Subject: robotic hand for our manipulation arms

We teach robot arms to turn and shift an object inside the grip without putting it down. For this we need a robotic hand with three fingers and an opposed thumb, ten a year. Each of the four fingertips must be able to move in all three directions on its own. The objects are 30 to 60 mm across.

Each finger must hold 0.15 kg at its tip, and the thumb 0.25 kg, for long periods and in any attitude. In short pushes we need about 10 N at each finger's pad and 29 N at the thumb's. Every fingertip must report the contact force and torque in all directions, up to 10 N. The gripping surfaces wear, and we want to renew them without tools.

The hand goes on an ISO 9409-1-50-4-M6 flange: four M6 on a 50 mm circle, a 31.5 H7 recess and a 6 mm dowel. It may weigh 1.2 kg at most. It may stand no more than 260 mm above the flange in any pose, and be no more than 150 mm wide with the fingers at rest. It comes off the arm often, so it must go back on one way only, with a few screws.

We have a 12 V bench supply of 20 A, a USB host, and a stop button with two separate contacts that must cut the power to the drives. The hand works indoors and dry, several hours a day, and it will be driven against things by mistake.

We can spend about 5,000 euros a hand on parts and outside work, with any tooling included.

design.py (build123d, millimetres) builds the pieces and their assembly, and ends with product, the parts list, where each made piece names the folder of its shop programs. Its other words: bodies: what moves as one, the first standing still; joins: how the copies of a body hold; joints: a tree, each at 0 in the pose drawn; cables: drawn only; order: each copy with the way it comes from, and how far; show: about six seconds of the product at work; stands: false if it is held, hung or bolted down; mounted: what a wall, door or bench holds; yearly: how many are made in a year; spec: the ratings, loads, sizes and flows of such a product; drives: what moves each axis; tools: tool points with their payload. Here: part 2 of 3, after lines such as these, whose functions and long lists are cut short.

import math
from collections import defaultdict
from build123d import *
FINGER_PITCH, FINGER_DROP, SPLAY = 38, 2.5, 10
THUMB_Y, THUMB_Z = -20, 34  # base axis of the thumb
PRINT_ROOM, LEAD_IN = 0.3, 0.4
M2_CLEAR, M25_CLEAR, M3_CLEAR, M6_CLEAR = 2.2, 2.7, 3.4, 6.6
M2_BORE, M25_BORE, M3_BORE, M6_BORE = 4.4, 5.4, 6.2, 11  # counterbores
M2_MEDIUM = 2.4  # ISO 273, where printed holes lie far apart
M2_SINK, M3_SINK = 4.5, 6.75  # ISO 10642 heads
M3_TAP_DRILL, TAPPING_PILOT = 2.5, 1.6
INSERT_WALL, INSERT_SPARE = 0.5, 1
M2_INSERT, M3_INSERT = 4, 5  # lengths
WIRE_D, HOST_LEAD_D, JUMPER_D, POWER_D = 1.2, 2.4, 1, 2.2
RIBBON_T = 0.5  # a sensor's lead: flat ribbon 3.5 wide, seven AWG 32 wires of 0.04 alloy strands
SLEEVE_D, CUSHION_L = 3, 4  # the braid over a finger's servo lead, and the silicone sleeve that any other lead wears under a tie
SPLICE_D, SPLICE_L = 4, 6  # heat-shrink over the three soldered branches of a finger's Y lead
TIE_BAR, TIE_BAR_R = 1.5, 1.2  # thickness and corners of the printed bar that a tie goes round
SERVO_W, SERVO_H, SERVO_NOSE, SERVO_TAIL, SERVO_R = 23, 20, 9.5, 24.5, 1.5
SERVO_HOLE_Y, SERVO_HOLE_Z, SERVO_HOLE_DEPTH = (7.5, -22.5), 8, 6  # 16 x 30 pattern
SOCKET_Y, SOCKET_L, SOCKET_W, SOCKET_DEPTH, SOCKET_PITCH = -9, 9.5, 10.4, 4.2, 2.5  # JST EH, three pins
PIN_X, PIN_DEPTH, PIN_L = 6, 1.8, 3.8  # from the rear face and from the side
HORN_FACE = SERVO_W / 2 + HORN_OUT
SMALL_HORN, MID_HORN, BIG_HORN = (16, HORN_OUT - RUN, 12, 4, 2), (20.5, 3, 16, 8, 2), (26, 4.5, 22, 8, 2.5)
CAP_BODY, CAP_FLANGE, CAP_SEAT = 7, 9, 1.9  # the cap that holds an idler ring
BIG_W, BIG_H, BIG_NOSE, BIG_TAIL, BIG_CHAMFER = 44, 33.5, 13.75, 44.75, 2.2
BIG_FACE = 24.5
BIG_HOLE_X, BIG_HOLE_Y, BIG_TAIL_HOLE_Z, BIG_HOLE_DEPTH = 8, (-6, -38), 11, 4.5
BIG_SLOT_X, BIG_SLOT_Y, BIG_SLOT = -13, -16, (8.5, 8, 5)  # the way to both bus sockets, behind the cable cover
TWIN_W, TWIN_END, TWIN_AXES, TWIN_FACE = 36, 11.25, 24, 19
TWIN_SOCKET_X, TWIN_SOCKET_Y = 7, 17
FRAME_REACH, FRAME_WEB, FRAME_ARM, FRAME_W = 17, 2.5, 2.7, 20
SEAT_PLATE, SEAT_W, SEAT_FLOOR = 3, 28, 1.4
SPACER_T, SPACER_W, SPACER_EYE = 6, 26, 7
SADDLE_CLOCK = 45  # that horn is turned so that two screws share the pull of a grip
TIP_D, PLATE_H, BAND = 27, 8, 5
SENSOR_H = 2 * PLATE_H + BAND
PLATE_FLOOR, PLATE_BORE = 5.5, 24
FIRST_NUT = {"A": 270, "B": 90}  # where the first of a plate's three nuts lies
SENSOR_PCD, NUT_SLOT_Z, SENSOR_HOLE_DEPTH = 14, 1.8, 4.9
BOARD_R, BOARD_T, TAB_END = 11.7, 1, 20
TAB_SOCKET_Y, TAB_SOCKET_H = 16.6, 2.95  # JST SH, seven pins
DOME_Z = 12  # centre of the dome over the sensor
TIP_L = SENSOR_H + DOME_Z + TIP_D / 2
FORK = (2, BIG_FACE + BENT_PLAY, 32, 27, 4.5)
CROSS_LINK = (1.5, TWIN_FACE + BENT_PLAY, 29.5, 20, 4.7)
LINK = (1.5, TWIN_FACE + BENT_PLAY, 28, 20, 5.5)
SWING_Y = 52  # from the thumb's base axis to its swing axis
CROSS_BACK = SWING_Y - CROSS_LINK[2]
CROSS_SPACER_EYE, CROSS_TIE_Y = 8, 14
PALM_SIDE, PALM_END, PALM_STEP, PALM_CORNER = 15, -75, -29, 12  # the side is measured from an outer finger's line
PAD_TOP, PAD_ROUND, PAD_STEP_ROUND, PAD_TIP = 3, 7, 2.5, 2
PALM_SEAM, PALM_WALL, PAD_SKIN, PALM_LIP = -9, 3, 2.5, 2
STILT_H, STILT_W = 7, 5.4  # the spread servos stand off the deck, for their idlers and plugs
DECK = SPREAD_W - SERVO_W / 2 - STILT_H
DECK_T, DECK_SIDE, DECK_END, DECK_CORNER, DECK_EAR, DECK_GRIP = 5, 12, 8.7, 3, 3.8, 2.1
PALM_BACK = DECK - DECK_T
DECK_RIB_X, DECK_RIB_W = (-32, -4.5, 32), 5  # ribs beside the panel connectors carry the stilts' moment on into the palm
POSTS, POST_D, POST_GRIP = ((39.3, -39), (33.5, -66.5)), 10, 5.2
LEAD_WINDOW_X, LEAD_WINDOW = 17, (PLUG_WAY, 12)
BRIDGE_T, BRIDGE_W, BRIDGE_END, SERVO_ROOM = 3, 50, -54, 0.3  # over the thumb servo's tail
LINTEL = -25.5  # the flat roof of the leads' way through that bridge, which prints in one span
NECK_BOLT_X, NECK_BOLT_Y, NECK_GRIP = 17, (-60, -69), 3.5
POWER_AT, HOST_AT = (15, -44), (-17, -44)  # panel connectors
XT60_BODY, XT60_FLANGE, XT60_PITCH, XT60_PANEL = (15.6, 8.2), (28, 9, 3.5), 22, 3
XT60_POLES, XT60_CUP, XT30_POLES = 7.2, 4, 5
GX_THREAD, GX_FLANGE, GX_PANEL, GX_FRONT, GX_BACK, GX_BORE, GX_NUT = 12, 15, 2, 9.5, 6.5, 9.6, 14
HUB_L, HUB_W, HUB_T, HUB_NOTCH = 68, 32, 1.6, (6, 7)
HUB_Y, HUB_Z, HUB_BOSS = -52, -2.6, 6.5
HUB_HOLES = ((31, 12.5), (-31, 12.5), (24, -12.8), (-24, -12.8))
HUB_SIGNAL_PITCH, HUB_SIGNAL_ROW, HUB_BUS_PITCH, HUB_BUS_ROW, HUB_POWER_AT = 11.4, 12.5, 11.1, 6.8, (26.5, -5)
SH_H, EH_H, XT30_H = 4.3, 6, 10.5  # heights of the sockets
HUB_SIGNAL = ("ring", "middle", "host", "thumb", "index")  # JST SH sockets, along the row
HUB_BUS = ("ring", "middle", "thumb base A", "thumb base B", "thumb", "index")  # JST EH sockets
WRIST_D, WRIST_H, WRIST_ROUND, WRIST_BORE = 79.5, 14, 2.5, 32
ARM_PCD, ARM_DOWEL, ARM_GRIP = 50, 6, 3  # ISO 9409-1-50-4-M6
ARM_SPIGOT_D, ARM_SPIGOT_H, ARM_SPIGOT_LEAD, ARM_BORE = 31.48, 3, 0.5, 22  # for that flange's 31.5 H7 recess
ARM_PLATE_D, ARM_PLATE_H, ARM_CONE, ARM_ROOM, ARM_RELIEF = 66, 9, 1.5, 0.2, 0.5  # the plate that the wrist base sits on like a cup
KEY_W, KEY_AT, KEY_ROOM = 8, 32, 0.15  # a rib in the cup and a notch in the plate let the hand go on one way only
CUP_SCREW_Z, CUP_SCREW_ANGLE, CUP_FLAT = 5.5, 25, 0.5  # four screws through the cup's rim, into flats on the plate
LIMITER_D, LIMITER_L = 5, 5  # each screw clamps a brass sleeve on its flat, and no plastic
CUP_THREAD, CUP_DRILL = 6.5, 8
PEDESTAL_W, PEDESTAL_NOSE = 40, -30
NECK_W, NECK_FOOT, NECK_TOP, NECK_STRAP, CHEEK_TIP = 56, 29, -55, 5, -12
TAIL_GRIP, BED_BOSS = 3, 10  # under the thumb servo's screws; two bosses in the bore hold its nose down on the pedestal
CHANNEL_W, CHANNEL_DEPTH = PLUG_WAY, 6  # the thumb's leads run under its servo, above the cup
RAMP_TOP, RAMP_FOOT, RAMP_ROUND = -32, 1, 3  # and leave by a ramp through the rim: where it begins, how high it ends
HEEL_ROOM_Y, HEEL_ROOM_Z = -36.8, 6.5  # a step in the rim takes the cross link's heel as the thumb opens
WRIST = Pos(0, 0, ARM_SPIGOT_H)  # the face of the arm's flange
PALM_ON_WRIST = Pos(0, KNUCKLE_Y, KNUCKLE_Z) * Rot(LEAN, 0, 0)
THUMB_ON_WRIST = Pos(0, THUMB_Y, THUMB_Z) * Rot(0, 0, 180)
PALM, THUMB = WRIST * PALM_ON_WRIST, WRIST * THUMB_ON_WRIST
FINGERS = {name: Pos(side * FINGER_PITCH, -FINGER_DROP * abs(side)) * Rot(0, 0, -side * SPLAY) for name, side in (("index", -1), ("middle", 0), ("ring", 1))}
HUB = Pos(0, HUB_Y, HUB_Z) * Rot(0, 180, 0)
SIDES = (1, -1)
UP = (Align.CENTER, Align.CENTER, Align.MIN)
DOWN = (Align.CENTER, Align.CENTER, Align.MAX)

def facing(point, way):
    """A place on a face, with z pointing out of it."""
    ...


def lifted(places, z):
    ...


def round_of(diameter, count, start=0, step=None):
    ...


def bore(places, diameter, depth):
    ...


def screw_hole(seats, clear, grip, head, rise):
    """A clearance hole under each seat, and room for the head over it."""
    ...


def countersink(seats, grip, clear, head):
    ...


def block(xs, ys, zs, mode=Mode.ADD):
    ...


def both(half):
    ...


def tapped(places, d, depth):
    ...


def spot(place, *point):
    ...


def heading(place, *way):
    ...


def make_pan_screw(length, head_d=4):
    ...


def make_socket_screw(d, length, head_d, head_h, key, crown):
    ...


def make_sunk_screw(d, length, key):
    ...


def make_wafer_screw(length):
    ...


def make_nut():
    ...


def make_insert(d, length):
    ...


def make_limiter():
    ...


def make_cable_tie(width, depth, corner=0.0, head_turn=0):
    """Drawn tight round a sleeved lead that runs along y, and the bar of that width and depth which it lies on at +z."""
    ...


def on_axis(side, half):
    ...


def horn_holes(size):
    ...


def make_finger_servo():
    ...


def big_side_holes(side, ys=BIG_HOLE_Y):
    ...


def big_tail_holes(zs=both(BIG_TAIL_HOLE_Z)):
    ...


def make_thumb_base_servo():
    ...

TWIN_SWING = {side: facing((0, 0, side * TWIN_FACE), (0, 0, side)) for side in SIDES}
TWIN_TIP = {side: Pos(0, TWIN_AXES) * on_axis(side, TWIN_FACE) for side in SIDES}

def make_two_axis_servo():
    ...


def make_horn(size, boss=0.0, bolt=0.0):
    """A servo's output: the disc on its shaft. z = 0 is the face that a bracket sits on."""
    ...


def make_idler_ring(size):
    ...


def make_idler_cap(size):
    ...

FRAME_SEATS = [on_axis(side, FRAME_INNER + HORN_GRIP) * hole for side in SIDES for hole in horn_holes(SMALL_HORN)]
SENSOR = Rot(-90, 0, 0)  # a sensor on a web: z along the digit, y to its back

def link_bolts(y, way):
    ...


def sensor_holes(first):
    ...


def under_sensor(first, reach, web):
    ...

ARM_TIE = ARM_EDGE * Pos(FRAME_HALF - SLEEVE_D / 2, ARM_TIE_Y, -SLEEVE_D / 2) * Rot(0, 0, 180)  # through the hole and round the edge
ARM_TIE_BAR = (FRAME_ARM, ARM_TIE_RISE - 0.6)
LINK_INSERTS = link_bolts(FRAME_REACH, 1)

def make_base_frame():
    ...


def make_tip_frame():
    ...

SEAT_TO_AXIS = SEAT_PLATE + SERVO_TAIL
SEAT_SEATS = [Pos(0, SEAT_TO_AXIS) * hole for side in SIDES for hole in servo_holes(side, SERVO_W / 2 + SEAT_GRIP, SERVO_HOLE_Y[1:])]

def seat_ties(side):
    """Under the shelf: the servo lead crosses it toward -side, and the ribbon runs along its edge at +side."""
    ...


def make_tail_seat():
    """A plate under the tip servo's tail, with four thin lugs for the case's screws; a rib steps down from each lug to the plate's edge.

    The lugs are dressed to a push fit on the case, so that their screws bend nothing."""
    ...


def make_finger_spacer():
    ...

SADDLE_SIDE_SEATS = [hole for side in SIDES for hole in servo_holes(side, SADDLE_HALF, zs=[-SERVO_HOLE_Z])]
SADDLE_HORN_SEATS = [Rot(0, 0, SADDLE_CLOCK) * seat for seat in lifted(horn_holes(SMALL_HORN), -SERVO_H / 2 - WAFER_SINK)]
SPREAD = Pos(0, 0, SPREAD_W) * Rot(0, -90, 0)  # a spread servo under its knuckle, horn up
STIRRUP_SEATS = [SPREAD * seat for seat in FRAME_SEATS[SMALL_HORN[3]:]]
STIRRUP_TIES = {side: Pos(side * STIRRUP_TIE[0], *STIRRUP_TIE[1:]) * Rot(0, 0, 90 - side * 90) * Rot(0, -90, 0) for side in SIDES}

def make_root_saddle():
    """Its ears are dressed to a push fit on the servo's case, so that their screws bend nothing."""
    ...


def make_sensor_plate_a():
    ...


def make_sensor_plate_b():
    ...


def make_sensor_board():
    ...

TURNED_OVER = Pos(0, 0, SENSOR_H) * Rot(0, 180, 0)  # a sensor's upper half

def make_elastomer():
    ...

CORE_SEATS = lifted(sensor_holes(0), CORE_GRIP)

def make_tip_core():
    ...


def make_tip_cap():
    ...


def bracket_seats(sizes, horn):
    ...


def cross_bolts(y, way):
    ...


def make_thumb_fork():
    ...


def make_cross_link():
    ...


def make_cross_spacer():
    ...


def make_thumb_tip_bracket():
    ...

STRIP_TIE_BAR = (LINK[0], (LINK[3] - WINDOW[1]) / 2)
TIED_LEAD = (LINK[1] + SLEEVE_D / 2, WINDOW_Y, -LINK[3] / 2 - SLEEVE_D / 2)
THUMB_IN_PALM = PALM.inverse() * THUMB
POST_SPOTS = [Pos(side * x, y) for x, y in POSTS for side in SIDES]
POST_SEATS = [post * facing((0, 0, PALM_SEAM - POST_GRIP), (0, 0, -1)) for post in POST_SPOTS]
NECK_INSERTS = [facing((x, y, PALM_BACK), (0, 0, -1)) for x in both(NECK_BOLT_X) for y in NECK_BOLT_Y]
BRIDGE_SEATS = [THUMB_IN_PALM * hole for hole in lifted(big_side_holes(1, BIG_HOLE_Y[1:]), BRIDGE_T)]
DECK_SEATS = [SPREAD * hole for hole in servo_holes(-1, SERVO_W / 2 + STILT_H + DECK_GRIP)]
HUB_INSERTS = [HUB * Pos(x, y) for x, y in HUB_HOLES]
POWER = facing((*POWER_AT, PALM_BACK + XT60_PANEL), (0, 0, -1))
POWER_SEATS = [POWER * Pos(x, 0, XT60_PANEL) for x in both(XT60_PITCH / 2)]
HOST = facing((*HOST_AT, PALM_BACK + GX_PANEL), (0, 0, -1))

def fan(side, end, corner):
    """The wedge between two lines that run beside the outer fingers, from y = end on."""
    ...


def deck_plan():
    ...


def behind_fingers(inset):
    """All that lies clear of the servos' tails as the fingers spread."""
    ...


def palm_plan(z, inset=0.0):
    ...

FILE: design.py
def pad_body(inset, skin):
    height = PAD_TOP - skin - PALM_SEAM
    with BuildPart() as step:
        extrude(Pos(0, 0, PALM_SEAM) * behind_fingers(inset), amount=height)
        if not inset:
            fillet([e for e in step.edges().group_by(Axis.Z)[-1] if e.center().Y > PALM_END / 2 and abs(e.center().X) < 1.2 * FINGER_PITCH], PAD_STEP_ROUND)
    with BuildPart() as body:
        extrude(Pos(0, 0, PALM_SEAM) * fan(PALM_SIDE - inset, PALM_END + inset, PALM_CORNER - inset), amount=height, dir=(0, 0, 1))
        fillet(body.edges().group_by(Axis.Z)[-1].sort_by(Axis.Y)[:-1], PAD_ROUND - inset)
        add(step.part, mode=Mode.INTERSECT)
        if not inset:
            fillet([body.edges().filter_by(Axis.Z).sort_by(Axis.X)[k] for k in (0, -1)], PAD_TIP)
    return body.part


def thumb_servo_room(at, rise=0.0):
    with BuildPart() as room:
        block(both(BIG_W / 2 + SERVO_ROOM), (-BIG_TAIL - SERVO_ROOM, BIG_TAIL), (-BIG_H, BIG_H / 2 + rise))
    return at * room.part


def lead_channel(at):
    """Down behind the thumb servo's tail, and forward under it."""
    with BuildPart() as way:
        block(both(CHANNEL_W / 2), (-BIG_TAIL - CHANNEL_DEPTH, BIG_TAIL), (-BIG_H / 2 - CHANNEL_DEPTH, BIG_H))
        fillet(way.edges().filter_by(Axis.X).group_by(Axis.Y)[0].sort_by(Axis.Z)[0], CHANNEL_DEPTH)
        block(both(CHANNEL_W), (-BIG_TAIL + BIG_CHAMFER, 2 * BIG_TAIL), (BIG_H / 2 - 1, 2 * BIG_H), Mode.SUBTRACT)
    return at * way.part


def make_palm_frame():
    with BuildPart() as bridge:
        with Locations(THUMB_IN_PALM * Pos(0, 0, BIG_H / 2 + BRIDGE_T)):
            Box(BRIDGE_W, 4 * BIG_TAIL, 2 * BIG_H, align=DOWN)
        block(both(BRIDGE_W), (PALM_END, BRIDGE_END), (DECK, PALM_SEAM), Mode.INTERSECT)
    with BuildPart() as frame:
        extrude(deck_plan(), amount=DECK_T)
        fillet(frame.edges().group_by(Axis.Z)[-1], 1)
        with BuildSketch(Plane.XY.offset(PALM_BACK)):  # ears round the spread servos' front screws
            with Locations(*[finger * Pos(0, SERVO_HOLE_Y[0]) for finger in FINGERS.values()]):
                SlotCenterToCenter(2 * SERVO_HOLE_Z, 2 * DECK_EAR)
        extrude(amount=DECK_T)
        with BuildSketch(Plane.XY.offset(DECK)):  # stilts under each spread servo's nose and tail
            with Locations(*[finger * Pos(0, y) for finger in FINGERS.values() for y in SERVO_HOLE_Y]):
                SlotCenterToCenter(2 * SERVO_HOLE_Z, STILT_W)
            with Locations(*[finger * Pos(0, SERVO_HOLE_Y[1]) for finger in FINGERS.values()]):  # the rear ones run back into the wall
                Rectangle(2 * SERVO_HOLE_Z + STILT_W, SERVO_HOLE_Y[1] - PALM_STEP + PALM_WALL, align=(Align.CENTER, Align.MAX))
            with Locations(*FINGERS.values()):
                Circle(SMALL_HORN[0] / 2 + 0.5, mode=Mode.SUBTRACT)
        extrude(amount=STILT_H)
        extrude(palm_plan(PALM_BACK), amount=PALM_SEAM - PALM_BACK)
        extrude(palm_plan(PALM_SEAM, PALM_WALL / 2 + PRINT_ROOM), amount=PALM_LIP)  # the lip that locates the pad
        block(both(BRIDGE_W / 2), (PALM_END, BRIDGE_END), (PALM_SEAM, 0), Mode.SUBTRACT)
        extrude(palm_plan(DECK, PALM_WALL), amount=-DECK, mode=Mode.SUBTRACT)
        for x in DECK_RIB_X:
            block([x + side for side in both(DECK_RIB_W / 2)], (POSTS[1][1], PALM_STEP - PALM_WALL), (DECK, DECK + STILT_H))
        with Locations(*lifted(POST_SPOTS, DECK)):
            Cylinder(POST_D / 2, PALM_SEAM - DECK, align=UP)
        add(bridge.part)
        add(thumb_servo_room(THUMB_IN_PALM), mode=Mode.SUBTRACT)
        add(lead_channel(THUMB_IN_PALM), mode=Mode.SUBTRACT)
        block(both(CHANNEL_W / 2), (PALM_END, BRIDGE_END), (LINTEL - BRIDGE_T, LINTEL), Mode.SUBTRACT)
        bore(lifted(POST_SEATS, -PALM_BACK), M3_SINK, -PALM_BACK)
        countersink(POST_SEATS, POST_GRIP, M3_CLEAR, M3_SINK)
        screw_hole(BRIDGE_SEATS, M25_CLEAR, BRIDGE_T, M25_BORE, BIG_TAIL)  # the driver passes over the front wall, through its lip
        bore(NECK_INSERTS, 3 + 2 * INSERT_WALL, M3_INSERT + INSERT_SPARE)
        screw_hole([finger * seat for finger in FINGERS.values() for seat in DECK_SEATS], M2_MEDIUM, STILT_H + DECK_GRIP, M2_BORE, DECK_T)
        with Locations(*[(x, PALM_STEP - PALM_WALL, DECK + 1) for x in both(LEAD_WINDOW_X)]):
            Box(LEAD_WINDOW[0], 3 * PALM_WALL, LEAD_WINDOW[1], align=UP, mode=Mode.SUBTRACT)
        with Locations(POWER):
            Box(XT60_BODY[0] + 0.5, XT60_BODY[1] + 0.5, DECK_T, align=UP, mode=Mode.SUBTRACT)
            Box(XT60_FLANGE[0] + 0.6, XT60_FLANGE[1] + 0.6, DECK_T - XT60_PANEL, align=DOWN, mode=Mode.SUBTRACT)
        bore(POWER_SEATS, M25_CLEAR, XT60_PANEL)
        bore(lifted([HOST], GX_PANEL), GX_THREAD + 0.3, DECK_T)
        bore([HOST], GX_FLANGE + 0.6, DECK_T - GX_PANEL)
    return frame.part


def make_palm_pad():
    under = PAD_TOP - PAD_SKIN
    with BuildPart() as pad:
        add(pad_body(0, 0))
        add(pad_body(PALM_WALL, PAD_SKIN), mode=Mode.SUBTRACT)
        with Locations(*lifted(POST_SPOTS, PALM_SEAM)):
            Cylinder(POST_D / 2 - 1, under - PALM_SEAM, align=UP)
        with Locations(*HUB_INSERTS):
            Cylinder(HUB_BOSS / 2, under - HUB_Z, align=DOWN)
        rebate = palm_plan(PALM_SEAM, PALM_WALL / 2) - palm_plan(PALM_SEAM, PALM_WALL + 0.2)
        extrude(rebate, amount=PALM_LIP + 0.3, dir=(0, 0, 1), mode=Mode.SUBTRACT)
        add(thumb_servo_room(THUMB_IN_PALM, 0.2), mode=Mode.SUBTRACT)
        bore(lifted(POST_SEATS, -POST_GRIP), 3 + 2 * INSERT_WALL, M3_INSERT + INSERT_SPARE)
        bore(HUB_INSERTS, 2 + 2 * INSERT_WALL, M2_INSERT + INSERT_SPARE / 2)
    return pad.part


def make_hub_board():
    with BuildPart() as board:
        with BuildSketch() as outline:
            Rectangle(HUB_L, HUB_W)
            with Locations(*[(x, -HUB_W / 2) for x in both(HUB_L / 2)]):  # room for the pad's posts
                Rectangle(2 * HUB_NOTCH[0], 2 * HUB_NOTCH[1], mode=Mode.SUBTRACT)
            fillet(outline.vertices(), 1)
            with Locations(*HUB_HOLES):
                Circle(M2_CLEAR / 2, mode=Mode.SUBTRACT)
        extrude(amount=HUB_T)
    return board.part


def make_power_plug():
    """XT60 panel plug; z = 0 lies on the panel's back."""
    with BuildPart() as plug:
        with BuildSketch():
            RectangleRounded(*XT60_FLANGE[:2], 3)
        extrude(amount=-XT60_FLANGE[2])
        with BuildSketch() as shroud:
            Rectangle(*XT60_BODY)
            chamfer(shroud.vertices().group_by(Axis.X)[0], 2.5)
        extrude(amount=8)
        extrude(Pos(0, 0, 1) * offset(shroud.sketch, -0.9, mode=Mode.PRIVATE), amount=7, mode=Mode.SUBTRACT)
        with Locations(*[(x, 0, -XT60_FLANGE[2] - XT60_CUP) for x in both(XT60_POLES / 2)]):
            Cylinder(1.75, XT60_FLANGE[2] + 11, align=UP)
        bore([Pos(x, 0) for x in both(XT60_PITCH / 2)], 2.5, XT60_FLANGE[2])
    return plug.part


def make_host_socket():
    """GX12 panel socket, seven pins; z = 0 lies on the panel's back."""
    with BuildPart() as socket:
        with Locations((0, 0, -GX_BACK)):
            Cylinder(GX_THREAD / 2, GX_BACK + GX_FRONT, align=UP)
        chamfer(socket.edges().sort_by(Axis.Z)[-1], 0.4)
        Cylinder(GX_FLANGE / 2, 2, align=DOWN)
        bore([Pos(0, 0, GX_FRONT)], GX_BORE, GX_FRONT - 1)
        with Locations(*lifted(round_of(5.4, 6) + [Pos()], -GX_BACK - 3.5)):
            Cylinder(0.45, 17.5, align=UP)
    return socket.part


def make_host_nut():
    with BuildPart() as nut:
        with BuildSketch(Plane.XY.offset(GX_PANEL)):
            RegularPolygon(GX_NUT / 2, 6, major_radius=False)
            Circle(GX_THREAD / 2, mode=Mode.SUBTRACT)
        extrude(amount=2)
    return nut.part


# ---------------------------------------------------------------- wrist
NECK_SEATS = [PALM_ON_WRIST * insert * Pos(0, 0, NECK_GRIP) for insert in NECK_INSERTS]
TAIL_SEATS = [THUMB_ON_WRIST * hole for hole in lifted(big_tail_holes([-BIG_TAIL_HOLE_Z]), TAIL_GRIP)]
BED_SEATS = [THUMB_ON_WRIST * hole for hole in lifted(big_side_holes(-1, BIG_HOLE_Y[:1]), TAIL_GRIP)]

CUP_TAPS = [Rot(0, 0, end + side * CUP_SCREW_ANGLE) * Pos(0, ARM_PLATE_D / 2 - CUP_FLAT, CUP_SCREW_Z) * Rot(-90, 0, 0) for end in (0, 180) for side in SIDES]
CUP_SEATS = lifted(CUP_TAPS, LIMITER_L)
ARM_BOLTS, ARM_PIN = round_of(ARM_PCD, 4, 45), Pos(ARM_PCD / 2, 0)


def cup_section(room, relief):
    """Half of the arm plate's section, or of the hollow over it. The two meet on the cone."""
    radius, top = ARM_PLATE_D / 2 + room, ARM_PLATE_H + relief
    with BuildSketch(Plane.XZ) as half:
        Polygon((0, 0), (radius, 0), (radius, ARM_PLATE_H - ARM_CONE - room), (ARM_PLATE_D / 2 - ARM_CONE - relief, top), (0, top), align=None)
    return half.sketch


def key_outline(room):
    """The notch in the plate's back edge, or the rib that enters it."""
    with BuildSketch() as key:
        with Locations((0, KEY_AT + KEY_W / 8)):
            SlotCenterToCenter(KEY_W / 4, KEY_W - 2 * room, rotation=90)
    return key.sketch


def make_arm_plate():
    """Bolts to the arm first, while its four M6 heads can be reached; the whole hand then goes on over it."""
    with BuildPart() as plate:
        revolve(cup_section(0, 0), Axis.Z)
        Cylinder(ARM_SPIGOT_D / 2, ARM_SPIGOT_H, align=DOWN)
        chamfer(plate.edges().sort_by(Axis.Z)[0], ARM_SPIGOT_LEAD)
        bore([Pos(0, 0, ARM_PLATE_H)], ARM_BORE, ARM_PLATE_H + ARM_SPIGOT_H)
        screw_hole(lifted(ARM_BOLTS, ARM_GRIP), M6_CLEAR, ARM_GRIP, M6_BORE, ARM_PLATE_H)
        bore(lifted([ARM_PIN], ARM_PLATE_H), ARM_DOWEL, ARM_PLATE_H)
        extrude(key_outline(0), amount=ARM_PLATE_H, mode=Mode.SUBTRACT)
        with Locations(*CUP_TAPS):
            Box(2 * ARM_PLATE_H, 2 * ARM_PLATE_H, 2 * CUP_FLAT, align=UP, mode=Mode.SUBTRACT)
        bore(CUP_TAPS, 3, CUP_THREAD)
        bore(CUP_TAPS, M3_TAP_DRILL, CUP_DRILL)
    return plate.part


def make_wrist_base():
    """The disc that goes over the arm plate, with the cradle for the thumb's servo and the palm."""
    rim, foot, tail, bed = WRIST_D / 2, WRIST_H - WRIST_ROUND, THUMB_Y + BIG_TAIL, THUMB_Z - BIG_H / 2
    in_palm = lambda y, z: tuple(spot(PALM_ON_WRIST, 0, y, z)[1:])
    tip, heel = in_palm(PALM_END, CHEEK_TIP), in_palm(PALM_END, PALM_BACK)
    with BuildPart() as neck:
        with BuildSketch(Plane.YZ):
            Polygon((NECK_FOOT, WRIST_H), (NECK_FOOT, foot), (rim + 1, foot), in_palm(NECK_TOP, PALM_BACK - NECK_STRAP), in_palm(NECK_TOP, PALM_BACK), heel, tip, (tip[0], tip[1] - 3), align=None)
        extrude(amount=NECK_W / 2, both=True)
        add(thumb_servo_room(THUMB_ON_WRIST), mode=Mode.SUBTRACT)
        block(both(BIG_W / 2), (tail, heel[0]), (WRIST_H, heel[1]))
        with BuildSketch(Plane.XZ):  # the neck grows out of the rim, at a slope that prints free
            Polygon((0, foot), (rim, foot), (rim, WRIST_H), (rim + 30, WRIST_H + 40), (0, WRIST_H + 40), align=None)
        revolve(axis=Axis.Z, mode=Mode.INTERSECT)
    with BuildPart() as key:
        extrude(key_outline(KEY_ROOM), amount=ARM_PLATE_H + ARM_RELIEF)
        chamfer(key.edges().group_by(Axis.Z)[0], 2 * LEAD_IN)
    with BuildPart() as base:
        Cylinder(WRIST_D / 2, WRIST_H, align=UP)
        fillet(base.edges().sort_by(Axis.Z)[-1], WRIST_ROUND)
        chamfer(base.edges().sort_by(Axis.Z)[0], 0.5)
        with BuildSketch(Plane.XY.offset(WRIST_H)):
            with Locations((0, PEDESTAL_NOSE)):
                Rectangle(PEDESTAL_W, tail - PEDESTAL_NOSE, align=(Align.CENTER, Align.MIN))
        extrude(amount=bed - WRIST_H)
        add(neck.part)
        bore([Pos(0, 0, bed)], WRIST_BORE, bed)
        with Locations(*lifted(BED_SEATS, -TAIL_GRIP)):
            Cylinder(BED_BOSS / 2, bed - ARM_PLATE_H, align=UP)
        revolve(cup_section(ARM_ROOM, ARM_RELIEF), Axis.Z, mode=Mode.SUBTRACT)
        add(key.part)
        screw_hole(CUP_SEATS, LIMITER_D, LIMITER_L, M3_BORE, LIMITER_L)
        add(lead_channel(THUMB_ON_WRIST), mode=Mode.SUBTRACT)
        with BuildSketch(Plane.YZ) as ramp:  # the leads leave below the cross link's swing
            floor = bed - CHANNEL_DEPTH
            Polygon((-rim, RAMP_FOOT), (RAMP_TOP, floor), (THUMB_Y, floor), (THUMB_Y, bed), (-rim, bed), align=None)
            fillet(ramp.vertices().group_by(Axis.X)[1], RAMP_ROUND)
        extrude(amount=CHANNEL_W / 2, both=True, mode=Mode.SUBTRACT)
        block(both(rim), (-rim, HEEL_ROOM_Y), (HEEL_ROOM_Z, WRIST_H), Mode.SUBTRACT)
        with Locations(THUMB_ON_WRIST * Pos(BIG_SLOT_X, BIG_SLOT_Y, -BIG_H / 2)):  # under the servo's socket
            Box(*BIG_SLOT[:2], bed - ARM_PLATE_H, align=DOWN, mode=Mode.SUBTRACT)
        screw_hole(NECK_SEATS, M3_CLEAR, NECK_STRAP, M3_BORE, WRIST_H)
        screw_hole(TAIL_SEATS, M25_CLEAR, TAIL_GRIP, M25_BORE, 2 * WRIST_H)
        bore(BED_SEATS, M25_CLEAR, TAIL_GRIP)
        with BuildSketch(Plane.XY.offset(bed - TAIL_GRIP)):  # one slot for both heads, across the leads' channel
            with Locations((0, THUMB_Y - BIG_HOLE_Y[0])):
                SlotCenterToCenter(2 * BIG_HOLE_X, M25_BORE)
        extrude(amount=-WRIST_H, mode=Mode.SUBTRACT)
    return base.part


# ---------------------------------------------------------------- where each copy goes, what it moves with, and in what order
PLACES, WHERE, BODIES = defaultdict(list), {}, defaultdict(list, palm=[])
JOINS, JOINTS, DRIVES, TOOLS, LOADS, CABLES = [], [], [], [], [], []
# peak torque at 12 V (N m) and speed (degrees a second); a quarter of the peak is rated
FINGER_DRIVE, BIG_DRIVE, TWIN_DRIVE = (1.0, 426), (10.6, 180), (1.8, 384)
THUMB_BASE_LIMIT = 4.2  # N m; a current limit of 1.74 A, stored in that servo, holds its peak to this
FINGER_LOAD, THUMB_LOAD = (0.15, 10), (0.25, 29)  # payload (kg), and the force on the pad (N) at which the weakest servo stalls
# The controller keeps these limits. The thumb's base turns between the wrist base and the pad, and its swing until the servo's corners near the fork; neighbouring fingers close by 12 together at most, and open by 15.
RANGES = {"spread": [-15, 15], "base": [-15, 95], "tip": [-30, 95], "thumb base": [-14, 72], "thumb swing": [-50, 50], "thumb tip": [-20, 90]}


def copy(piece, body, place):
    PLACES[piece].append(place)
    name = f"{piece}-{len(PLACES[piece])}"
    WHERE[name] = place
    BODIES[body].append(name)
    return name


def put(names, place=None, way=(0, 0, 1), travel=30):
    names = [names] if isinstance(names, str) else names
    return {"put": names, "from": heading(place, *way), "travel": travel} if place else {"put": names}


def fasten(piece, body, at, seats, way=(0, 0, 1), join=None, travel=12):
    """Screws, nuts or inserts at their seats: one step for each direction that they come from."""
    steps = {}
    for seat in seats:
        name = copy(piece, body, at * seat)
        steps.setdefault(tuple(heading(at * seat, *way)), []).append(name)
        if join:
            JOINS.append([name, *join])
    return [put(names, WHERE[names[0]], way, travel) for names in steps.values()]


def group(name, steps, place, way, travel=40):
    return [{"group": name, "steps": steps}, put("@" + name, place, way, travel)]


def axis(name, span, on, moves, place, way, by, drive):
    JOINTS.append({"name": name, "type": "hinge", "on": on, "moves": moves, "at": spot(place), "axis": heading(place, *way), "range": RANGES[span]})
    DRIVES.append({"joint": name, "by": by, "rated": drive[0] / 4, "peak": drive[0], "speed": drive[1]})


def idler(size, case_body, ring_body, place, screw):
    pair = [copy(f"{size} idler ring", ring_body, place), copy(f"{size} idler cap", case_body, place)]
    return [put(pair, place, travel=10), *fasten(screw, case_body, place, [Pos(0, 0, -CAP_SEAT)])]


def finger_servo(on, moves, place, clock=0):
    pair = [copy("Finger servo", on, place), copy("Finger servo horn", moves, place * on_axis(1, HORN_FACE) * Rot(0, 0, clock))]
    return pair, [put(pair), *idler("Small", on, moves, place * on_axis(-1, HORN_FACE), "Tapping screw 2x6")]


def fingertip(digit, place, lower, payload, stall):
    """Sensor, core and cap, on a web at place."""
    body, upper = f"{digit} tip", "B" if lower == "A" else "A"
    top = place * TURNED_OVER
    halves, potted = [], []
    for kind, at, board in ((lower, place, "Lower sensor board"), (upper, top, "Upper sensor board")):
        plate, board = copy(f"Sensor plate {kind}", body, at), copy(board, body, at * Pos(0, 0, PLATE_FLOOR))
        JOINS.append([board, plate, "glue"])
        halves.append([put(plate), *fasten("Nut M2", body, at, lifted(sensor_holes(FIRST_NUT[kind]), NUT_SLOT_Z), (1, 0, 0)), put(board, at, travel=10)])
        potted += [plate, board]
    layer = copy("Elastomer", body, place if lower == "A" else top)
    JOINS.extend([layer, other, "overmould"] for other in potted)
    on_top = place * Pos(0, 0, SENSOR_H) * Rot(0, 0, FIRST_NUT[upper])
    core, cap = copy("Tip core", body, on_top), copy("Tip cap", body, on_top)
    JOINS.append([cap, core, "snap"])
    TOOLS.append({"on": cap, "at": spot(place, 0, 0, TIP_L), "payload_kg": payload})
    LOADS.append({"on": cap, "newtons": stall, "way": heading(place, 0, 1, 0), "at": spot(place, 0, -TIP_D / 2, SENSOR_H + DOME_Z)})
    return [*halves[0], put(layer, place, travel=15), *group(f"{digit} upper plate", halves[1], place, (0, 0, 1), 15),
            put(core, place), *fasten("Pan screw M2x5", body, on_top, CORE_SEATS, travel=30), put(cap, place)]


def cable_tie(piece, body, on, place):
    name = copy(piece, body, place)
    JOINS.append([name, on, "tie"])
    return {"put": [name], "in_place": "tied"}


def link_length(name):
    return FRAME_REACH + (SPACER_T if name == "middle" else 0) + SEAT_TO_AXIS


def finger_ties(name):
    """Where a finger's servo lead is tied (stirrup, seat), and its ribbon (stirrup, seat, tip frame)."""
    base, side = PALM * FINGERS[name], -1 if name == "ring" else 1
    far = base * Pos(0, link_length(name))
    across, along = (far * Pos(0, -SEAT_TO_AXIS) * tie for tie in seat_ties(side))
    on_arm = ARM_TIE if side > 0 else Pos(-2 * spot(ARM_TIE)[0], 0) * ARM_TIE * Rot(0, 0, 180)
    return (base * STIRRUP_TIES[-side], across), (base * STIRRUP_TIES[side], along, far * on_arm)

def finger(name):
    root, link, tip = f"{name} root", f"{name} link", f"{name} tip"
    base = PALM * FINGERS[name]
    far = base * Pos(0, link_length(name))
    over = Rot(0, 180, 0) if name == "ring" else Pos()  # this finger's servos are turned over
    lower = "B" if name == "ring" else "A"
    tip_steps = fingertip(name, far * Pos(0, FRAME_REACH) * SENSOR, lower, *FINGER_LOAD)
    tip_frame = copy("Finger tip frame", tip, far)
    tip_steps += [put(tip_frame, far, (0, -1, 0)), *fasten("Wafer screw M2x6, nylon patch", tip, far, under_sensor(FIRST_NUT[lower], FRAME_REACH, FRAME_WEB))]

    seat_at = far * Pos(0, -SEAT_TO_AXIS)
    frame, seat = copy("Finger base frame", link, base), copy("Tail seat", link, seat_at)
    link_steps = [put(frame), *fasten("Short insert M2", link, base, LINK_INSERTS, join=[frame, "press"])]
    if name == "middle":
        link_steps.append(put(copy("Finger spacer", link, base * Pos(0, FRAME_REACH)), base, (0, 1, 0)))
    link_steps += [put(seat, base, (0, 1, 0)), *fasten("Pan screw M2x10, nylon patch" if name == "middle" else "Pan screw M2x4, nylon patch", link, seat_at, link_bolts(SEAT_FLOOR, 1))]
    tip_drive, steps = finger_servo(link, tip, far * over)
    link_steps += [*group(f"{name} tip servo", steps, base, (0, 1, 0)), *fasten("Wafer tapping screw 2x6", link, seat_at, SEAT_SEATS),
                   *group(f"{name} fingertip", tip_steps, base, (0, 1, 0)), *fasten("Wafer screw M2x4, nylon patch", tip, far, FRAME_SEATS)]

    spread_drive, steps = finger_servo("palm", root, base * SPREAD, SADDLE_CLOCK)
    saddle = copy("Root saddle", root, base)
    steps += [put(saddle, base, (0, -1, 0), 45), *fasten("Wafer screw M2x7, nylon patch", root, base, SADDLE_HORN_SEATS), *fasten("Wafer screw M2x4, nylon patch", root, base, STIRRUP_SEATS)]
    base_drive, servo_steps = finger_servo(root, link, base * over)
    steps += [*group(f"{name} base servo", servo_steps, base, (0, 0, 1)), *fasten("Wafer tapping screw 2x6", root, base, SADDLE_SIDE_SEATS),
              *group(f"{name} outer links", link_steps, base, (0, 1, 0)), *fasten("Wafer screw M2x4, nylon patch", link, base, FRAME_SEATS)]
    lead_ties, ribbon_ties = finger_ties(name)
    for ties in (lead_ties, ribbon_ties):
        steps += [cable_tie("Knuckle cable tie", root, saddle, ties[0]), cable_tie("Knuckle cable tie", link, seat, ties[1])]
    steps.append(cable_tie("Tip cable tie", tip, tip_frame, ribbon_ties[2]))
    axis(f"{name} spread", "spread", "palm", root, base, (0, 0, 1), spread_drive, FINGER_DRIVE)
    axis(f"{name} base", "base", root, link, base, (1, 0, 0), base_drive, FINGER_DRIVE)
    axis(f"{name} tip", "tip", link, tip, far, (1, 0, 0), tip_drive, FINGER_DRIVE)
    return [*group(f"{name} finger", steps, base, (0, 0, 1), 70), *fasten("Tapping screw 2x14", "palm", base, DECK_SEATS, travel=20)]


TWIN = THUMB * Pos(0, SWING_Y)
THUMB_TIP = TWIN * Pos(0, TWIN_AXES)
CROSS = TWIN * Rot(0, 0, 180) * Rot(0, -90, 0)
CROSS_TIES = [CROSS * Rot(0, 180, 0) * Pos(0, CROSS_TIE_Y) * Rot(turn, 0, 0) * Pos(TIED_LEAD[0], 0, TIED_LEAD[2]) for turn in (0, 180)]  # both strips of the cross link's lower arm


def thumb():
    fork, middle, tip = "thumb fork", "thumb link", "thumb tip"
    tip_steps = fingertip("thumb", THUMB_TIP * Pos(0, LINK[2]) * SENSOR, "B", *THUMB_LOAD)
    tip_steps += [put(copy("Thumb tip bracket", tip, THUMB_TIP), THUMB, (0, -1, 0)), *fasten("Pan screw M2x5", tip, THUMB_TIP, under_sensor(FIRST_NUT["B"], LINK[2], LINK[0]))]

    twin = [copy("Two-axis servo", middle, TWIN), copy("Two-axis servo horn", fork, TWIN * TWIN_SWING[1]), copy("Two-axis servo horn", tip, TWIN * TWIN_TIP[1])]
    twin_steps = [put(twin), *idler("Medium", middle, fork, TWIN * TWIN_SWING[-1], "Pan screw M2x5"), *idler("Medium", middle, tip, TWIN * TWIN_TIP[-1], "Pan screw M2x5"),
                  *group("thumb fingertip", tip_steps, THUMB, (0, 1, 0)), *fasten("Pan screw M2x4, nylon patch", tip, THUMB_TIP, bracket_seats(LINK, MID_HORN))]

    spacer_at = THUMB * facing((0, FORK[2] - FORK[0], 0), (0, -1, 0))
    fork_steps = [put(copy("Thumb fork", fork, THUMB)), put(copy("Cross link spacer", fork, spacer_at), spacer_at, travel=40), put(copy("Cross link", fork, CROSS), THUMB, (0, -1, 0), 60),
                  *fasten("Sunk screw M2x12, nylon patch", fork, THUMB, cross_bolts(FORK[2], 1), travel=30), *fasten("Nut M2", fork, THUMB, cross_bolts(CROSS_BACK, -1)),
                  *group("thumb outer links", twin_steps, THUMB, (0, 1, 0)), *fasten("Pan screw M2x4, nylon patch", fork, CROSS, bracket_seats(CROSS_LINK, MID_HORN))]

    big = [copy("Thumb base servo", "palm", THUMB), copy("Thumb base servo horn", fork, THUMB * on_axis(1, BIG_FACE))]
    steps = [put(big), *idler("Large", "palm", fork, THUMB * on_axis(-1, BIG_FACE), "Button screw M2.5x6, nylon patch"), *group("thumb fork and links", fork_steps, THUMB, (0, 1, 0)),
             *fasten("Button screw M2.5x6, nylon patch", fork, THUMB, bracket_seats(FORK, BIG_HORN)), *fasten("Cap screw M3x8", fork, THUMB, [on_axis(1, BIG_FACE + FORK[0])])]
    axis("thumb base", "thumb base", "palm", fork, THUMB, (1, 0, 0), big, BIG_DRIVE)
    DRIVES[-1]["peak"] = THUMB_BASE_LIMIT
    axis("thumb swing", "thumb swing", fork, middle, TWIN, (0, 0, 1), [twin[1], twin[0]], TWIN_DRIVE)
    axis("thumb tip", "thumb tip", middle, tip, THUMB_TIP, (1, 0, 0), [twin[0], twin[2]], TWIN_DRIVE)
    return [*group("thumb", steps, THUMB, (0, 1, 0), 70), *fasten("Button screw M2.5x6, nylon patch", "palm", WRIST, TAIL_SEATS + BED_SEATS, travel=30),
            *[cable_tie("Cable tie", fork, "Cross link-1", tie) for tie in CROSS_TIES], cable_tie("Cable tie", tip, "Thumb tip bracket-1", THUMB_TIP * Pos(TIED_LEAD))]


def hand():
    cup = copy("Wrist base", "palm", WRIST)
    steps = [put(cup), *fasten("Compression limiter M3", "palm", WRIST, CUP_SEATS, join=[cup, "press"]), *thumb()]
    frame, pad = copy("Palm frame", "palm", PALM), copy("Palm pad", "palm", PALM)
    frame_steps = [put(frame), *fasten("Insert M3", "palm", PALM, NECK_INSERTS, join=[frame, "press"]),
                   put(copy("Power plug", "palm", PALM * POWER), PALM, travel=50), *fasten("Button screw M2.5x6, nylon patch", "palm", PALM, POWER_SEATS),
                   put(copy("Host socket", "palm", PALM * HOST), PALM, travel=50), put(copy("Host socket nut", "palm", PALM * HOST), PALM, (0, 0, -1), 12)]
    steps += [*group("palm frame", frame_steps, PALM, (0, 1, 0)), *fasten("Cap screw M3x8", "palm", WRIST, NECK_SEATS),
              *fasten("Button screw M2.5x6, nylon patch", "palm", PALM, BRIDGE_SEATS, travel=60)]
    for name in FINGERS:
        steps += finger(name)
    pad_steps = [put(pad), *fasten("Insert M3", "palm", PALM, lifted(POST_SEATS, -POST_GRIP), join=[pad, "press"]), *fasten("Insert M2", "palm", PALM, HUB_INSERTS, join=[pad, "press"]),
                 put(copy("Hub board", "palm", PALM * HUB), PALM, (0, 0, -1)), *fasten("Pan screw M2x5", "palm", PALM, lifted(HUB_INSERTS, HUB_T))]
    steps += [*group("pad", pad_steps, PALM, (0, 0, 1)), *fasten("Sunk screw M3x10", "palm", PALM, POST_SEATS, travel=55)]
    return steps + [put(copy("Arm plate", "palm", WRIST), WRIST, (0, 0, -1), 20), *fasten("Button screw M3x10, nylon patch", "palm", WRIST, CUP_SEATS, travel=20)]


ORDER = hand()


# ---------------------------------------------------------------- leads, on the back of each digit
# Each ends in a keyed JST or XT30 plug of its own, or on a panel connector's solder cups; the plugs are left undrawn
WIRE_R, BUS_R, LEAD_R = 3.7, 5.5, 8  # fixed bends of a single wire, a servo lead and a signal lead
PLUG_BACK = 1.2  # a seated plug ends this far inside its servo's rear face
AHEAD, UPWARD, DOWNWARD = (0, 1, 0), (0, 0, 1), (0, 0, -1)
# The loops in the palm let the pad be lifted with all leads plugged in: where each turns (x, y), and how far under its socket it runs there
BUS_LOOPS = {"ring": (-5, -40, 12), "middle": (-7, -34, 7), "thumb base A": (-12, -53, 13), "thumb base B": (-26, -42, 7), "thumb": (-39, -56, 7), "index": (-40, -49, 7)}
SIGNAL_LOOPS = {"ring": (39, -51, 10), "middle": (33, -41, 13), "host": (36, -58, 8), "thumb": (13, -34, 14), "index": (23, -49, 13)}
POWER_LOOPS = {-1: ((32, -58, -26), (24, -60, -17), (-16, -56, -24)), 1: ((33, -49, -26), (25, -54, -19), (-21, -53, -27))}  # minus and plus
WINDOW_LANES = {"index": -LEAD_WINDOW_X, "middle": LEAD_WINDOW_X - 2, "ring": LEAD_WINDOW_X + 2}
# The loops of an outer finger, as (point, direction). Over the joints' whole ranges a servo lead bends at R 9 or more, and a ribbon at R 5, ten times its thickness.
# The servo lead coils across the knuckle's back, so that the joint twists more than it bends it; the ribbon keeps to one plane beside it.
SERVO_COIL = (((-14.5, 14.5, -35.5), (0.3, 0.85, -0.4)), ((-8, 25.5, -41), (0.75, 0.65, -0.25)), ((3.5, 31.5, -40), (0.85, 0.2, 0.45)), ((11, 30, -29), (0.1, -0.35, 0.95)), ((6, 23.5, -18.5), (-0.8, -0.35, 0.45)))
KNUCKLE_LOOP = (((15.5, 11, -37.5), (0, 0.6, -0.8)), ((15, 19, -46), (0, 0.9, -0.4)), ((15, 27.5, -41.5), (0, 0.15, 1)), ((14, 22, -32.5), (-0.12, -0.75, 0.65)), ((11.8, 14.5, -23), (-0.2, -0.1, 1)))
TIP_LOOP = (((11, -12, -22), (0.12, 0.3, -0.95)), ((12.7, -10.5, -32.5), (0.15, 0.35, -0.95)), ((14.2, -2, -36.5), (0.1, 0.9, 0.4)), ((15, 2, -27.5), (0.05, -0.15, 1)), ((15.5, 1, -16.5), (0, 0.2, 1)))
SPLICE_AT = (-15.7, SOCKET_Y, -22.5)
CHANNEL_LANES = {"thumb base A": -4, "thumb base B": -1.35, "thumb": 1.35, "sensor": 4}


def run(body, place, *stations):
    """Points of a lead on one body: (point, direction) in the coordinates of place."""
    return [[body, spot(place, *point), heading(place, *way)] for point, way in stations]


def backwards(stations):
    return [[body, point, [-v for v in way], *row] for body, point, way, *row in reversed(stations)]


def at_plug(stations, row):
    """Here a servo lead's wires lie apart, along the row of its plug's contacts."""
    return [[*station, row] for station in stations]


def lead(d, *runs):
    CABLES.append({"d": d, "finish": "black rubber", "through": sum(runs, [])})


def tied(body, place, way):
    """Where a lead passes under a tie, running more with than against way."""
    ahead = math.copysign(1, Vector(heading(place, *AHEAD)).dot(Vector(way)))
    return run(body, place, *[((0, ahead * y, 0), (0, ahead, 0)) for y in both(CUSHION_L / 2)])


def sleeved(stations):
    lead(SLEEVE_D, stations)
    return stations


def bus_lead(*runs):
    """A servo lead: ground, 12 V and data, three wires laid together. They twist a little on the way, to meet the far plug's row."""
    stations, wires = sum(runs, []), ([], [], [])
    frames = [Plane(origin=stations[0][1], x_dir=stations[0][3], z_dir=stations[0][2])]
    for _, point, way, *_ in stations[1:]:
        last = frames[-1]
        turn = last.z_dir.cross(Vector(*way))
        across = last.x_dir.rotate(Axis((0, 0, 0), turn), last.z_dir.get_angle(Vector(*way))) if turn.length > 1e-3 else last.x_dir
        frames.append(Plane(origin=point, x_dir=across, z_dir=way))
    far_row = Vector(*stations[-1][3:]) if stations[-1][3:] else frames[-1].x_dir
    twist = math.degrees(math.atan(far_row.dot(frames[-1].y_dir) / far_row.dot(frames[-1].x_dir)))
    for n, ((body, point, way, *row), frame) in enumerate(zip(stations, frames)):
        place = Location(frame) * Rot(0, 0, twist * min(max((n - 3) / max(len(stations) - 7, 1), 0), 1))
        for k, (wire, strand) in enumerate(zip(wires, round_of(2 * WIRE_D / math.sqrt(3), len(wires), 210, -120)), -1):
            apart = row and Vector(*row) * k * math.copysign(SOCKET_PITCH, Plane(place).x_dir.dot(Vector(*row)))
            wire.append([body, spot(Pos(Vector(point) + apart) if row else place * strand), way])
    for wire in wires:
        lead(WIRE_D, wire)


def hub_socket(row, name):
    pitch, y = (HUB_BUS_PITCH, HUB_BUS_ROW) if row is HUB_BUS else (HUB_SIGNAL_PITCH, HUB_SIGNAL_ROW)
    return (row.index(name) - (len(row) - 1) / 2) * pitch, y


def from_hub(row, name):
    """From a socket along the board, and round its loop."""
    (x, y, drop), radius, height = (BUS_LOOPS[name], BUS_R, EH_H) if row is HUB_BUS else (SIGNAL_LOOPS[name], LEAD_R, SH_H)
    mouth, down = Vector(spot(HUB, *hub_socket(row, name), HUB_T + height)), Vector(DOWNWARD)
    way, turn = Vector(x - mouth.X, y - mouth.Y).normalized(), Vector(x, y, mouth.Z - drop - radius)
    plug = run("palm", PALM, (mouth, down))
    loop = run("palm", PALM, (mouth + (way + down) * drop, way), (turn - (way + down) * radius, way), (turn, down), (turn - (way - down) * radius, -way))
    return (at_plug(plug, heading(PALM, 1, 0, 0)) if row is HUB_BUS else plug) + loop


def into_sensor(digit, place):
    """The jumper between a sensor's boards, and the last point of its lead."""
    mouth, low, radius = TAB_SOCKET_Y + 2.6, PLATE_FLOOR + BOARD_T + TAB_SOCKET_H / 2, 3.2 * JUMPER_D
    lead(JUMPER_D, run(f"{digit} tip", place, ((0, mouth, low), AHEAD), ((0, mouth + 4, SENSOR_H / 2 - radius), AHEAD), ((0, mouth + 4 + radius, SENSOR_H / 2), UPWARD),
                       ((0, mouth + 4, SENSOR_H / 2 + radius), (0, -1, 0)), ((0, mouth, SENSOR_H - low), (0, -1, 0))))
    return run(f"{digit} tip", place, ((0, mouth, PLATE_FLOOR - TAB_SOCKET_H / 2), (0, -1, 0)))


def finger_leads(name):
    base, length, s = PALM * FINGERS[name], link_length(name), -1 if name == "ring" else 1
    far, spacer, ahead = base * Pos(0, length), length - link_length("index"), heading(base, *AHEAD)
    on = lambda body, *stations, place=base: run(body, place, *[((s * p[0], *p[1:]), (s * w[0], *w[1:])) for p, w in stations])
    root, link, tip = f"{name} root", f"{name} link", f"{name} tip"
    window = lambda z: run("palm", PALM, ((WINDOW_LANES[name], PALM_STEP - PALM_WALL / 2, z), (0, 1, -0.2)))
    lead_ties, ribbon_ties = finger_ties(name)

    def socket(body, servo, side, bend):
        """From a servo's pins, out of the plug and round a quarter turn; in the servo's coordinates."""
        pins, back, z = PIN_X - PIN_L / 2 - SERVO_W / 2, PLUG_BACK - SERVO_W / 2, side * (SERVO_H / 2 - PIN_DEPTH)
        stations = ((pins, SOCKET_Y, z), (-1, 0, 0)), ((back, SOCKET_Y, z), (-1, 0, 0)), ((back - WIRE_R, SOCKET_Y + WIRE_R * bend[0], z + WIRE_R * bend[1]), (0, *bend))
        return at_plug(on(body, *[(spot(servo, *p), heading(servo, *w)) for p, w in stations]), ahead)

    def knuckle(loop):
        """A loop from the stirrup to the tail seat, which pays out as the finger closes. It is longer and deeper where there is a spacer."""
        stations = [((x, y + spacer * k / len(loop), z - spacer / 2 * math.sin(math.pi * k / len(loop))), way) for k, ((x, y, z), way) in enumerate(loop, 1)]
        return on(root, *stations[:3]) + on(link, *stations[3:])

    # Hub to spread servo; from its other socket a Y lead feeds the base servo and the tip servo, each at the socket on its back
    low, splice = DECK + 4, on(root, *[((*SPLICE_AT[:2], SPLICE_AT[2] + z), UPWARD) for z in both(SPLICE_L / 2)])
    bus_lead(from_hub(HUB_BUS, name), window(low + 1), on("palm", ((14.5, -21, low), (-0.1, 1, 0))), backwards(socket("palm", SPREAD, -1, (-0.6, -0.8))))
    bus_lead(socket("palm", SPREAD, 1, (-0.6, 0.8)), on("palm", ((-17, -14.5, -37), (0.05, 0.2, 1))), splice, backwards(socket(root, Pos(), -1, (0, -1))))
    lead(SPLICE_D, splice)
    braid = sleeved(tied(root, lead_ties[0], ahead) + knuckle(SERVO_COIL) + tied(link, lead_ties[1], heading(base, -s, 0, 0)))
    bus_lead(socket(link, Pos(0, length), -1, (0, -1)), on(link, ((-15.5, -17.5, -17.5), (0, -1, 0.1)), place=far), backwards(braid), splice[:1])
    # The tie on the tip frame keeps all flexing from the sensor's plug
    on_root, on_link, on_tip = (sleeved(tied(body, tie, ahead)) for body, tie in zip((root, link, tip), ribbon_ties))
    lead(RIBBON_T, from_hub(HUB_SIGNAL, name), window(low + 6), on("palm", ((15.5, -20, -38), (0, 1, 0.4))), on_root, knuckle(KNUCKLE_LOOP), on_link,
         on(link, *TIP_LOOP[:3], place=far), on(tip, *TIP_LOOP[3:], place=far), on_tip, on(tip, ((14.5, 20, -18), (-0.3, 0.3, -1)), ((7, 21, -25.5), (-1, 0, 0)), place=far),
         into_sensor(name, far * Pos(0, FRAME_REACH) * SENSOR))


def thumb_leads():
    behind, under, low = -BIG_TAIL - CHANNEL_DEPTH / 2, -BIG_H / 2 - CHANNEL_DEPTH / 2, RAMP_FOOT + WIRE_D + 0.5 - THUMB_Z
    ahead = heading(THUMB, *AHEAD)
    channel_run = lambda x: run("palm", THUMB, ((x, behind, BIG_H / 2), DOWNWARD), ((x, behind, under + LEAD_R), DOWNWARD), ((x, behind + LEAD_R, under), AHEAD))
    for name, y in (("thumb base A", BIG_SLOT_Y - 2), ("thumb base B", BIG_SLOT_Y + 2)):
        x = CHANNEL_LANES[name]
        bus_lead(from_hub(HUB_BUS, name), channel_run(x),
                 run("palm", THUMB, ((x, -33, under), AHEAD), ((BIG_SLOT_X + BUS_R, y - 2, under - 2), (-1, 0.6, 0)), ((BIG_SLOT_X, y, 3 - BIG_H / 2), UPWARD)))

    def to_cross_link(x, side, radius):
        """Down the ramp, and up to a tie through one turn of a coil under the cross link, which pays out as the thumb closes."""
        out, y, z = -TIED_LEAD[2], SWING_Y - CROSS_TIE_Y, -TIED_LEAD[0]
        on = lambda body, *stations: run(body, THUMB, *[((side * p[0], *p[1:]), (side * w[0], *w[1:])) for p, w in stations])
        rise, back = (z - low) / 4, y - CUSHION_L / 2 - radius
        return (channel_run(x) + run("palm", THUMB, ((x, 0, under), AHEAD), ((x, 8, under), AHEAD), ((x, 14.4, under - 3.2), (0, 0.6, -0.8))) + on("palm", ((abs(x) + 2, 27, low), (0.5, 1, 0)))
                + on("thumb fork", ((out, y + 2, low), AHEAD), ((out - radius, y + 2 + radius, low + rise / 2), (-1, 0, 0.2)), ((out - 2 * radius, y, low + 1.7 * rise), (0, -1, 0.3)),
                     ((out - radius, back, low + 2.9 * rise), (1, 0, 0.35))) + sleeved(tied("thumb fork", THUMB * Pos(side * out, y, z), ahead)))

    bus_lead(from_hub(HUB_BUS, "thumb"), to_cross_link(CHANNEL_LANES["thumb"], -1, BUS_R),
             run("thumb link", TWIN, ((-9.5, -3, -27), (0, 1, -0.4)), ((-TWIN_SOCKET_X, TWIN_SOCKET_Y - 7, -28), (0.1, 1, 0.2)), ((-TWIN_SOCKET_X, TWIN_SOCKET_Y, 3 - TWIN_W / 2), UPWARD)))
    lead(RIBBON_T, from_hub(HUB_SIGNAL, "thumb"), to_cross_link(CHANNEL_LANES["sensor"], 1, 10 * RIBBON_T),
         run("thumb link", TWIN, ((12, -4, -29), (0.1, 0.5, -1)), ((15, 11, -41), (0.2, 1, 0))),
         run("thumb tip", THUMB_TIP, ((19, 4, -24), (0.1, 0.25, 1))), sleeved(tied("thumb tip", THUMB_TIP * Pos(TIED_LEAD), ahead)),
         run("thumb tip", THUMB_TIP, ((17, 27, -18.5), (-0.5, 0.4, -1)), ((7, 31, -26), (-1, 0.2, 0))), into_sensor("thumb", THUMB_TIP * Pos(0, LINK[2]) * SENSOR))


for digit in FINGERS:
    finger_leads(digit)
thumb_leads()
lead(HOST_LEAD_D, from_hub(HUB_SIGNAL, "host"), run("palm", PALM * HOST, ((0, 0, -GX_BACK - 3.5), UPWARD)))
for pole, (turn, top, sag) in POWER_LOOPS.items():
    cup = POWER_AT[0] + pole * XT60_POLES / 2
    lead(POWER_D, run("palm", PALM, ((cup, POWER_AT[1], PALM_BACK + XT60_PANEL + XT60_FLANGE[2] + XT60_CUP), UPWARD), ((cup + 7.5, POWER_AT[1], -34.5), (1, 0, 0.2)),
                      (turn, (0, -0.5, 1)), (top, (-1, 0, 0)), (sag, (-1, -0.4, 0))),
         run("palm", PALM * HUB, ((HUB_POWER_AT[0] + pole * XT30_POLES / 2, HUB_POWER_AT[1], HUB_T + XT30_H), DOWNWARD)))


def copies(piece, shape):
    return [place * shape for place in PLACES[piece]]


if __name__ == "__main__":
    assembly = Compound(children=[
        *copies("Wrist base", make_wrist_base()),  # Wrist base
        *copies("Arm plate", make_arm_plate()),  # Arm plate
        *copies("Palm frame", make_palm_frame()),  # Palm frame
        *copies("Palm pad", make_palm_pad()),  # Palm pad
        *copies("Hub board", make_hub_board()),  # Hub board
        *copies("Power plug", make_power_plug()),  # Power plug
        *copies("Host socket", make_host_socket()),  # Host socket
        *copies("Host socket nut", make_host_nut()),  # Host socket nut
        *copies("Finger servo", make_finger_servo()),  # Finger servo
        *copies("Finger servo horn", make_horn(SMALL_HORN)),  # Finger servo horn
        *copies("Small idler ring", make_idler_ring(SMALL_HORN)),  # Small idler ring
        *copies("Small idler cap", make_idler_cap(SMALL_HORN)),  # Small idler cap
        *copies("Root saddle", make_root_saddle()),  # Root saddle
        *copies("Finger base frame", make_base_frame()),  # Finger base frame
        *copies("Finger spacer", make_finger_spacer()),  # Finger spacer
        *copies("Tail seat", make_tail_seat()),  # Tail seat
        *copies("Finger tip frame", make_tip_frame()),  # Finger tip frame
        *copies("Thumb base servo", make_thumb_base_servo()),  # Thumb base servo
        *copies("Thumb base servo horn", make_horn(BIG_HORN, FORK[0], 9)),  # Thumb base servo horn
        *copies("Large idler ring", make_idler_ring(BIG_HORN)),  # Large idler ring
        *copies("Large idler cap", make_idler_cap(BIG_HORN)),  # Large idler cap
        *copies("Thumb fork", make_thumb_fork()),  # Thumb fork
        *copies("Cross link", make_cross_link()),  # Cross link
        *copies("Cross link spacer", make_cross_spacer()),  # Cross link spacer
        *copies("Two-axis servo", make_two_axis_servo()),  # Two-axis servo
        *copies("Two-axis servo horn", make_horn(MID_HORN, LINK[0] + 0.5)),  # Two-axis servo horn
        *copies("Medium idler ring", make_idler_ring(MID_HORN)),  # Medium idler ring
        *copies("Medium idler cap", make_idler_cap(MID_HORN)),  # Medium idler cap
        *copies("Thumb tip bracket", make_thumb_tip_bracket()),  # Thumb tip bracket
        *copies("Sensor plate A", make_sensor_plate_a()),  # Sensor plate A
        *copies("Sensor plate B", make_sensor_plate_b()),  # Sensor plate B
        *copies("Lower sensor board", make_sensor_board()),  # Lower sensor board
        *copies("Upper sensor board", make_sensor_board()),  # Upper sensor board
        *copies("Elastomer", make_elastomer()),  # Elastomer
        *copies("Tip core", make_tip_core()),  # Tip core
        *copies("Tip cap", make_tip_cap()),  # Tip cap
        *copies("Pan screw M2x4, nylon patch", make_pan_screw(4)),  # Pan screw M2x4, nylon patch
        *copies("Pan screw M2x5", make_pan_screw(5)),  # Pan screw M2x5
        *copies("Pan screw M2x10, nylon patch", make_pan_screw(10)),  # Pan screw M2x10, nylon patch
        *copies("Wafer screw M2x4, nylon patch", make_wafer_screw(4)),  # Wafer screw M2x4, nylon patch
        *copies("Wafer screw M2x6, nylon patch", make_wafer_screw(6)),  # Wafer screw M2x6, nylon patch
        *copies("Wafer screw M2x7, nylon patch", make_wafer_screw(7)),  # Wafer screw M2x7, nylon patch
        *copies("Tapping screw 2x6", make_pan_screw(6, 3.8)),  # Tapping screw 2x6
        *copies("Tapping screw 2x14", make_pan_screw(14, 3.8)),  # Tapping screw 2x14
        *copies("Wafer tapping screw 2x6", make_wafer_screw(6)),  # Wafer tapping screw 2x6
        *copies("Sunk screw M2x12, nylon patch", make_sunk_screw(2, 12, 1.3)),  # Sunk screw M2x12, nylon patch
        *copies("Sunk screw M3x10", make_sunk_screw(3, 10, 2)),  # Sunk screw M3x10
        *copies("Button screw M2.5x6, nylon patch", make_socket_screw(2.5, 6, 4.7, 1.4, 1.5, 1.15)),  # Button screw M2.5x6, nylon patch
        *copies("Button screw M3x10, nylon patch", make_socket_screw(3, 10, 5.7, 1.65, 2, 1.35)),  # Button screw M3x10, nylon patch
        *copies("Cap screw M3x8", make_socket_screw(3, 8, 5.5, 3, 2.5, 0.3)),  # Cap screw M3x8
        *copies("Nut M2", make_nut()),  # Nut M2
        *copies("Insert M2", make_insert(2, M2_INSERT)),  # Insert M2
        *copies("Insert M3", make_insert(3, M3_INSERT)),  # Insert M3
        *copies("Short insert M2", make_insert(2, FRAME_WEB)),  # Short insert M2
        *copies("Compression limiter M3", make_limiter()),  # Compression limiter M3
        *copies("Cable tie", make_cable_tie(*STRIP_TIE_BAR)),  # Cable tie
        *copies("Knuckle cable tie", make_cable_tie(SLEEVE_D, TIE_BAR, TIE_BAR_R, -90)),  # Knuckle cable tie
        *copies("Tip cable tie", make_cable_tie(*ARM_TIE_BAR)),  # Tip cable tie
    ])

FRAME_BLACK, PALM_BLACK, CASE_GREY = "#2b2b2a plastic", "#262625 plastic", "#3e3e3c plastic"
SMALL_SERVO = "smart servo XC330-T288, 12 V 0.88 A, 288:1 metal gears, 1.0 N m, 12-bit absolute encoder"
BIG_SERVO = "smart servo XM540-W270, 12 V 4.4 A, 272:1 metal gears, 10.6 N m, 12-bit absolute encoder"
TWIN_SERVO = "two-axis smart servo 2XC430-W250, 12 V 2 x 1.4 A, 257:1 metal gears, 1.8 N m, 12-bit absolute encoders"
HOST_SOCKET = "GX aviation connector, 12 mm panel socket, 7 pins, 125 V, 3 A"


def made(folder, material, finish):
    return {"folder": folder, "material": material, "finish": finish}


def bought(name, material, grams, threads=(), finish=CASE_GREY):
    return {"bought": name, "material": material, "finish": finish, "grams": grams, **({"threads": list(threads)} if threads else {})}


def horn_threads(size):
    return tapped(horn_holes(size), size[4], size[1])


def idler_set(name, size, material, grams):
    sold = f"idler bearing set for a {size[0]} mm servo horn"
    return {f"{name} idler ring": bought(sold, material, grams, horn_threads(size), "#2f2f2e plastic"), f"{name} idler cap": bought(sold, "acetal (POM)", 0.2, finish=FRAME_BLACK)}


def screw(name):
    return {"bought": name, "finish": "blackened steel"}


def wafer_screw(name, length, pitch):
    return bought(name, "bolt steel 23MnB4", round(0.06 + 0.02 * length, 2), [{"male": True, "d": 2, "pitch": pitch, "from": [0, 0, 0], "to": [0, 0, -length]}], "blackened steel")


product = {
    "name": "ROAM Hand 3, three-finger robot hand with thumb",
    "yearly": 10,
    "pieces": {
        "Wrist base": made("wrist_base", "PETG", "#303031 plastic"),
        "Arm plate": made("arm_plate", "aluminium 6061-T6", "aluminium"),
        "Palm frame": made("palm_frame", "PETG", PALM_BLACK),
        "Palm pad": made("palm_pad", "PETG", PALM_BLACK),
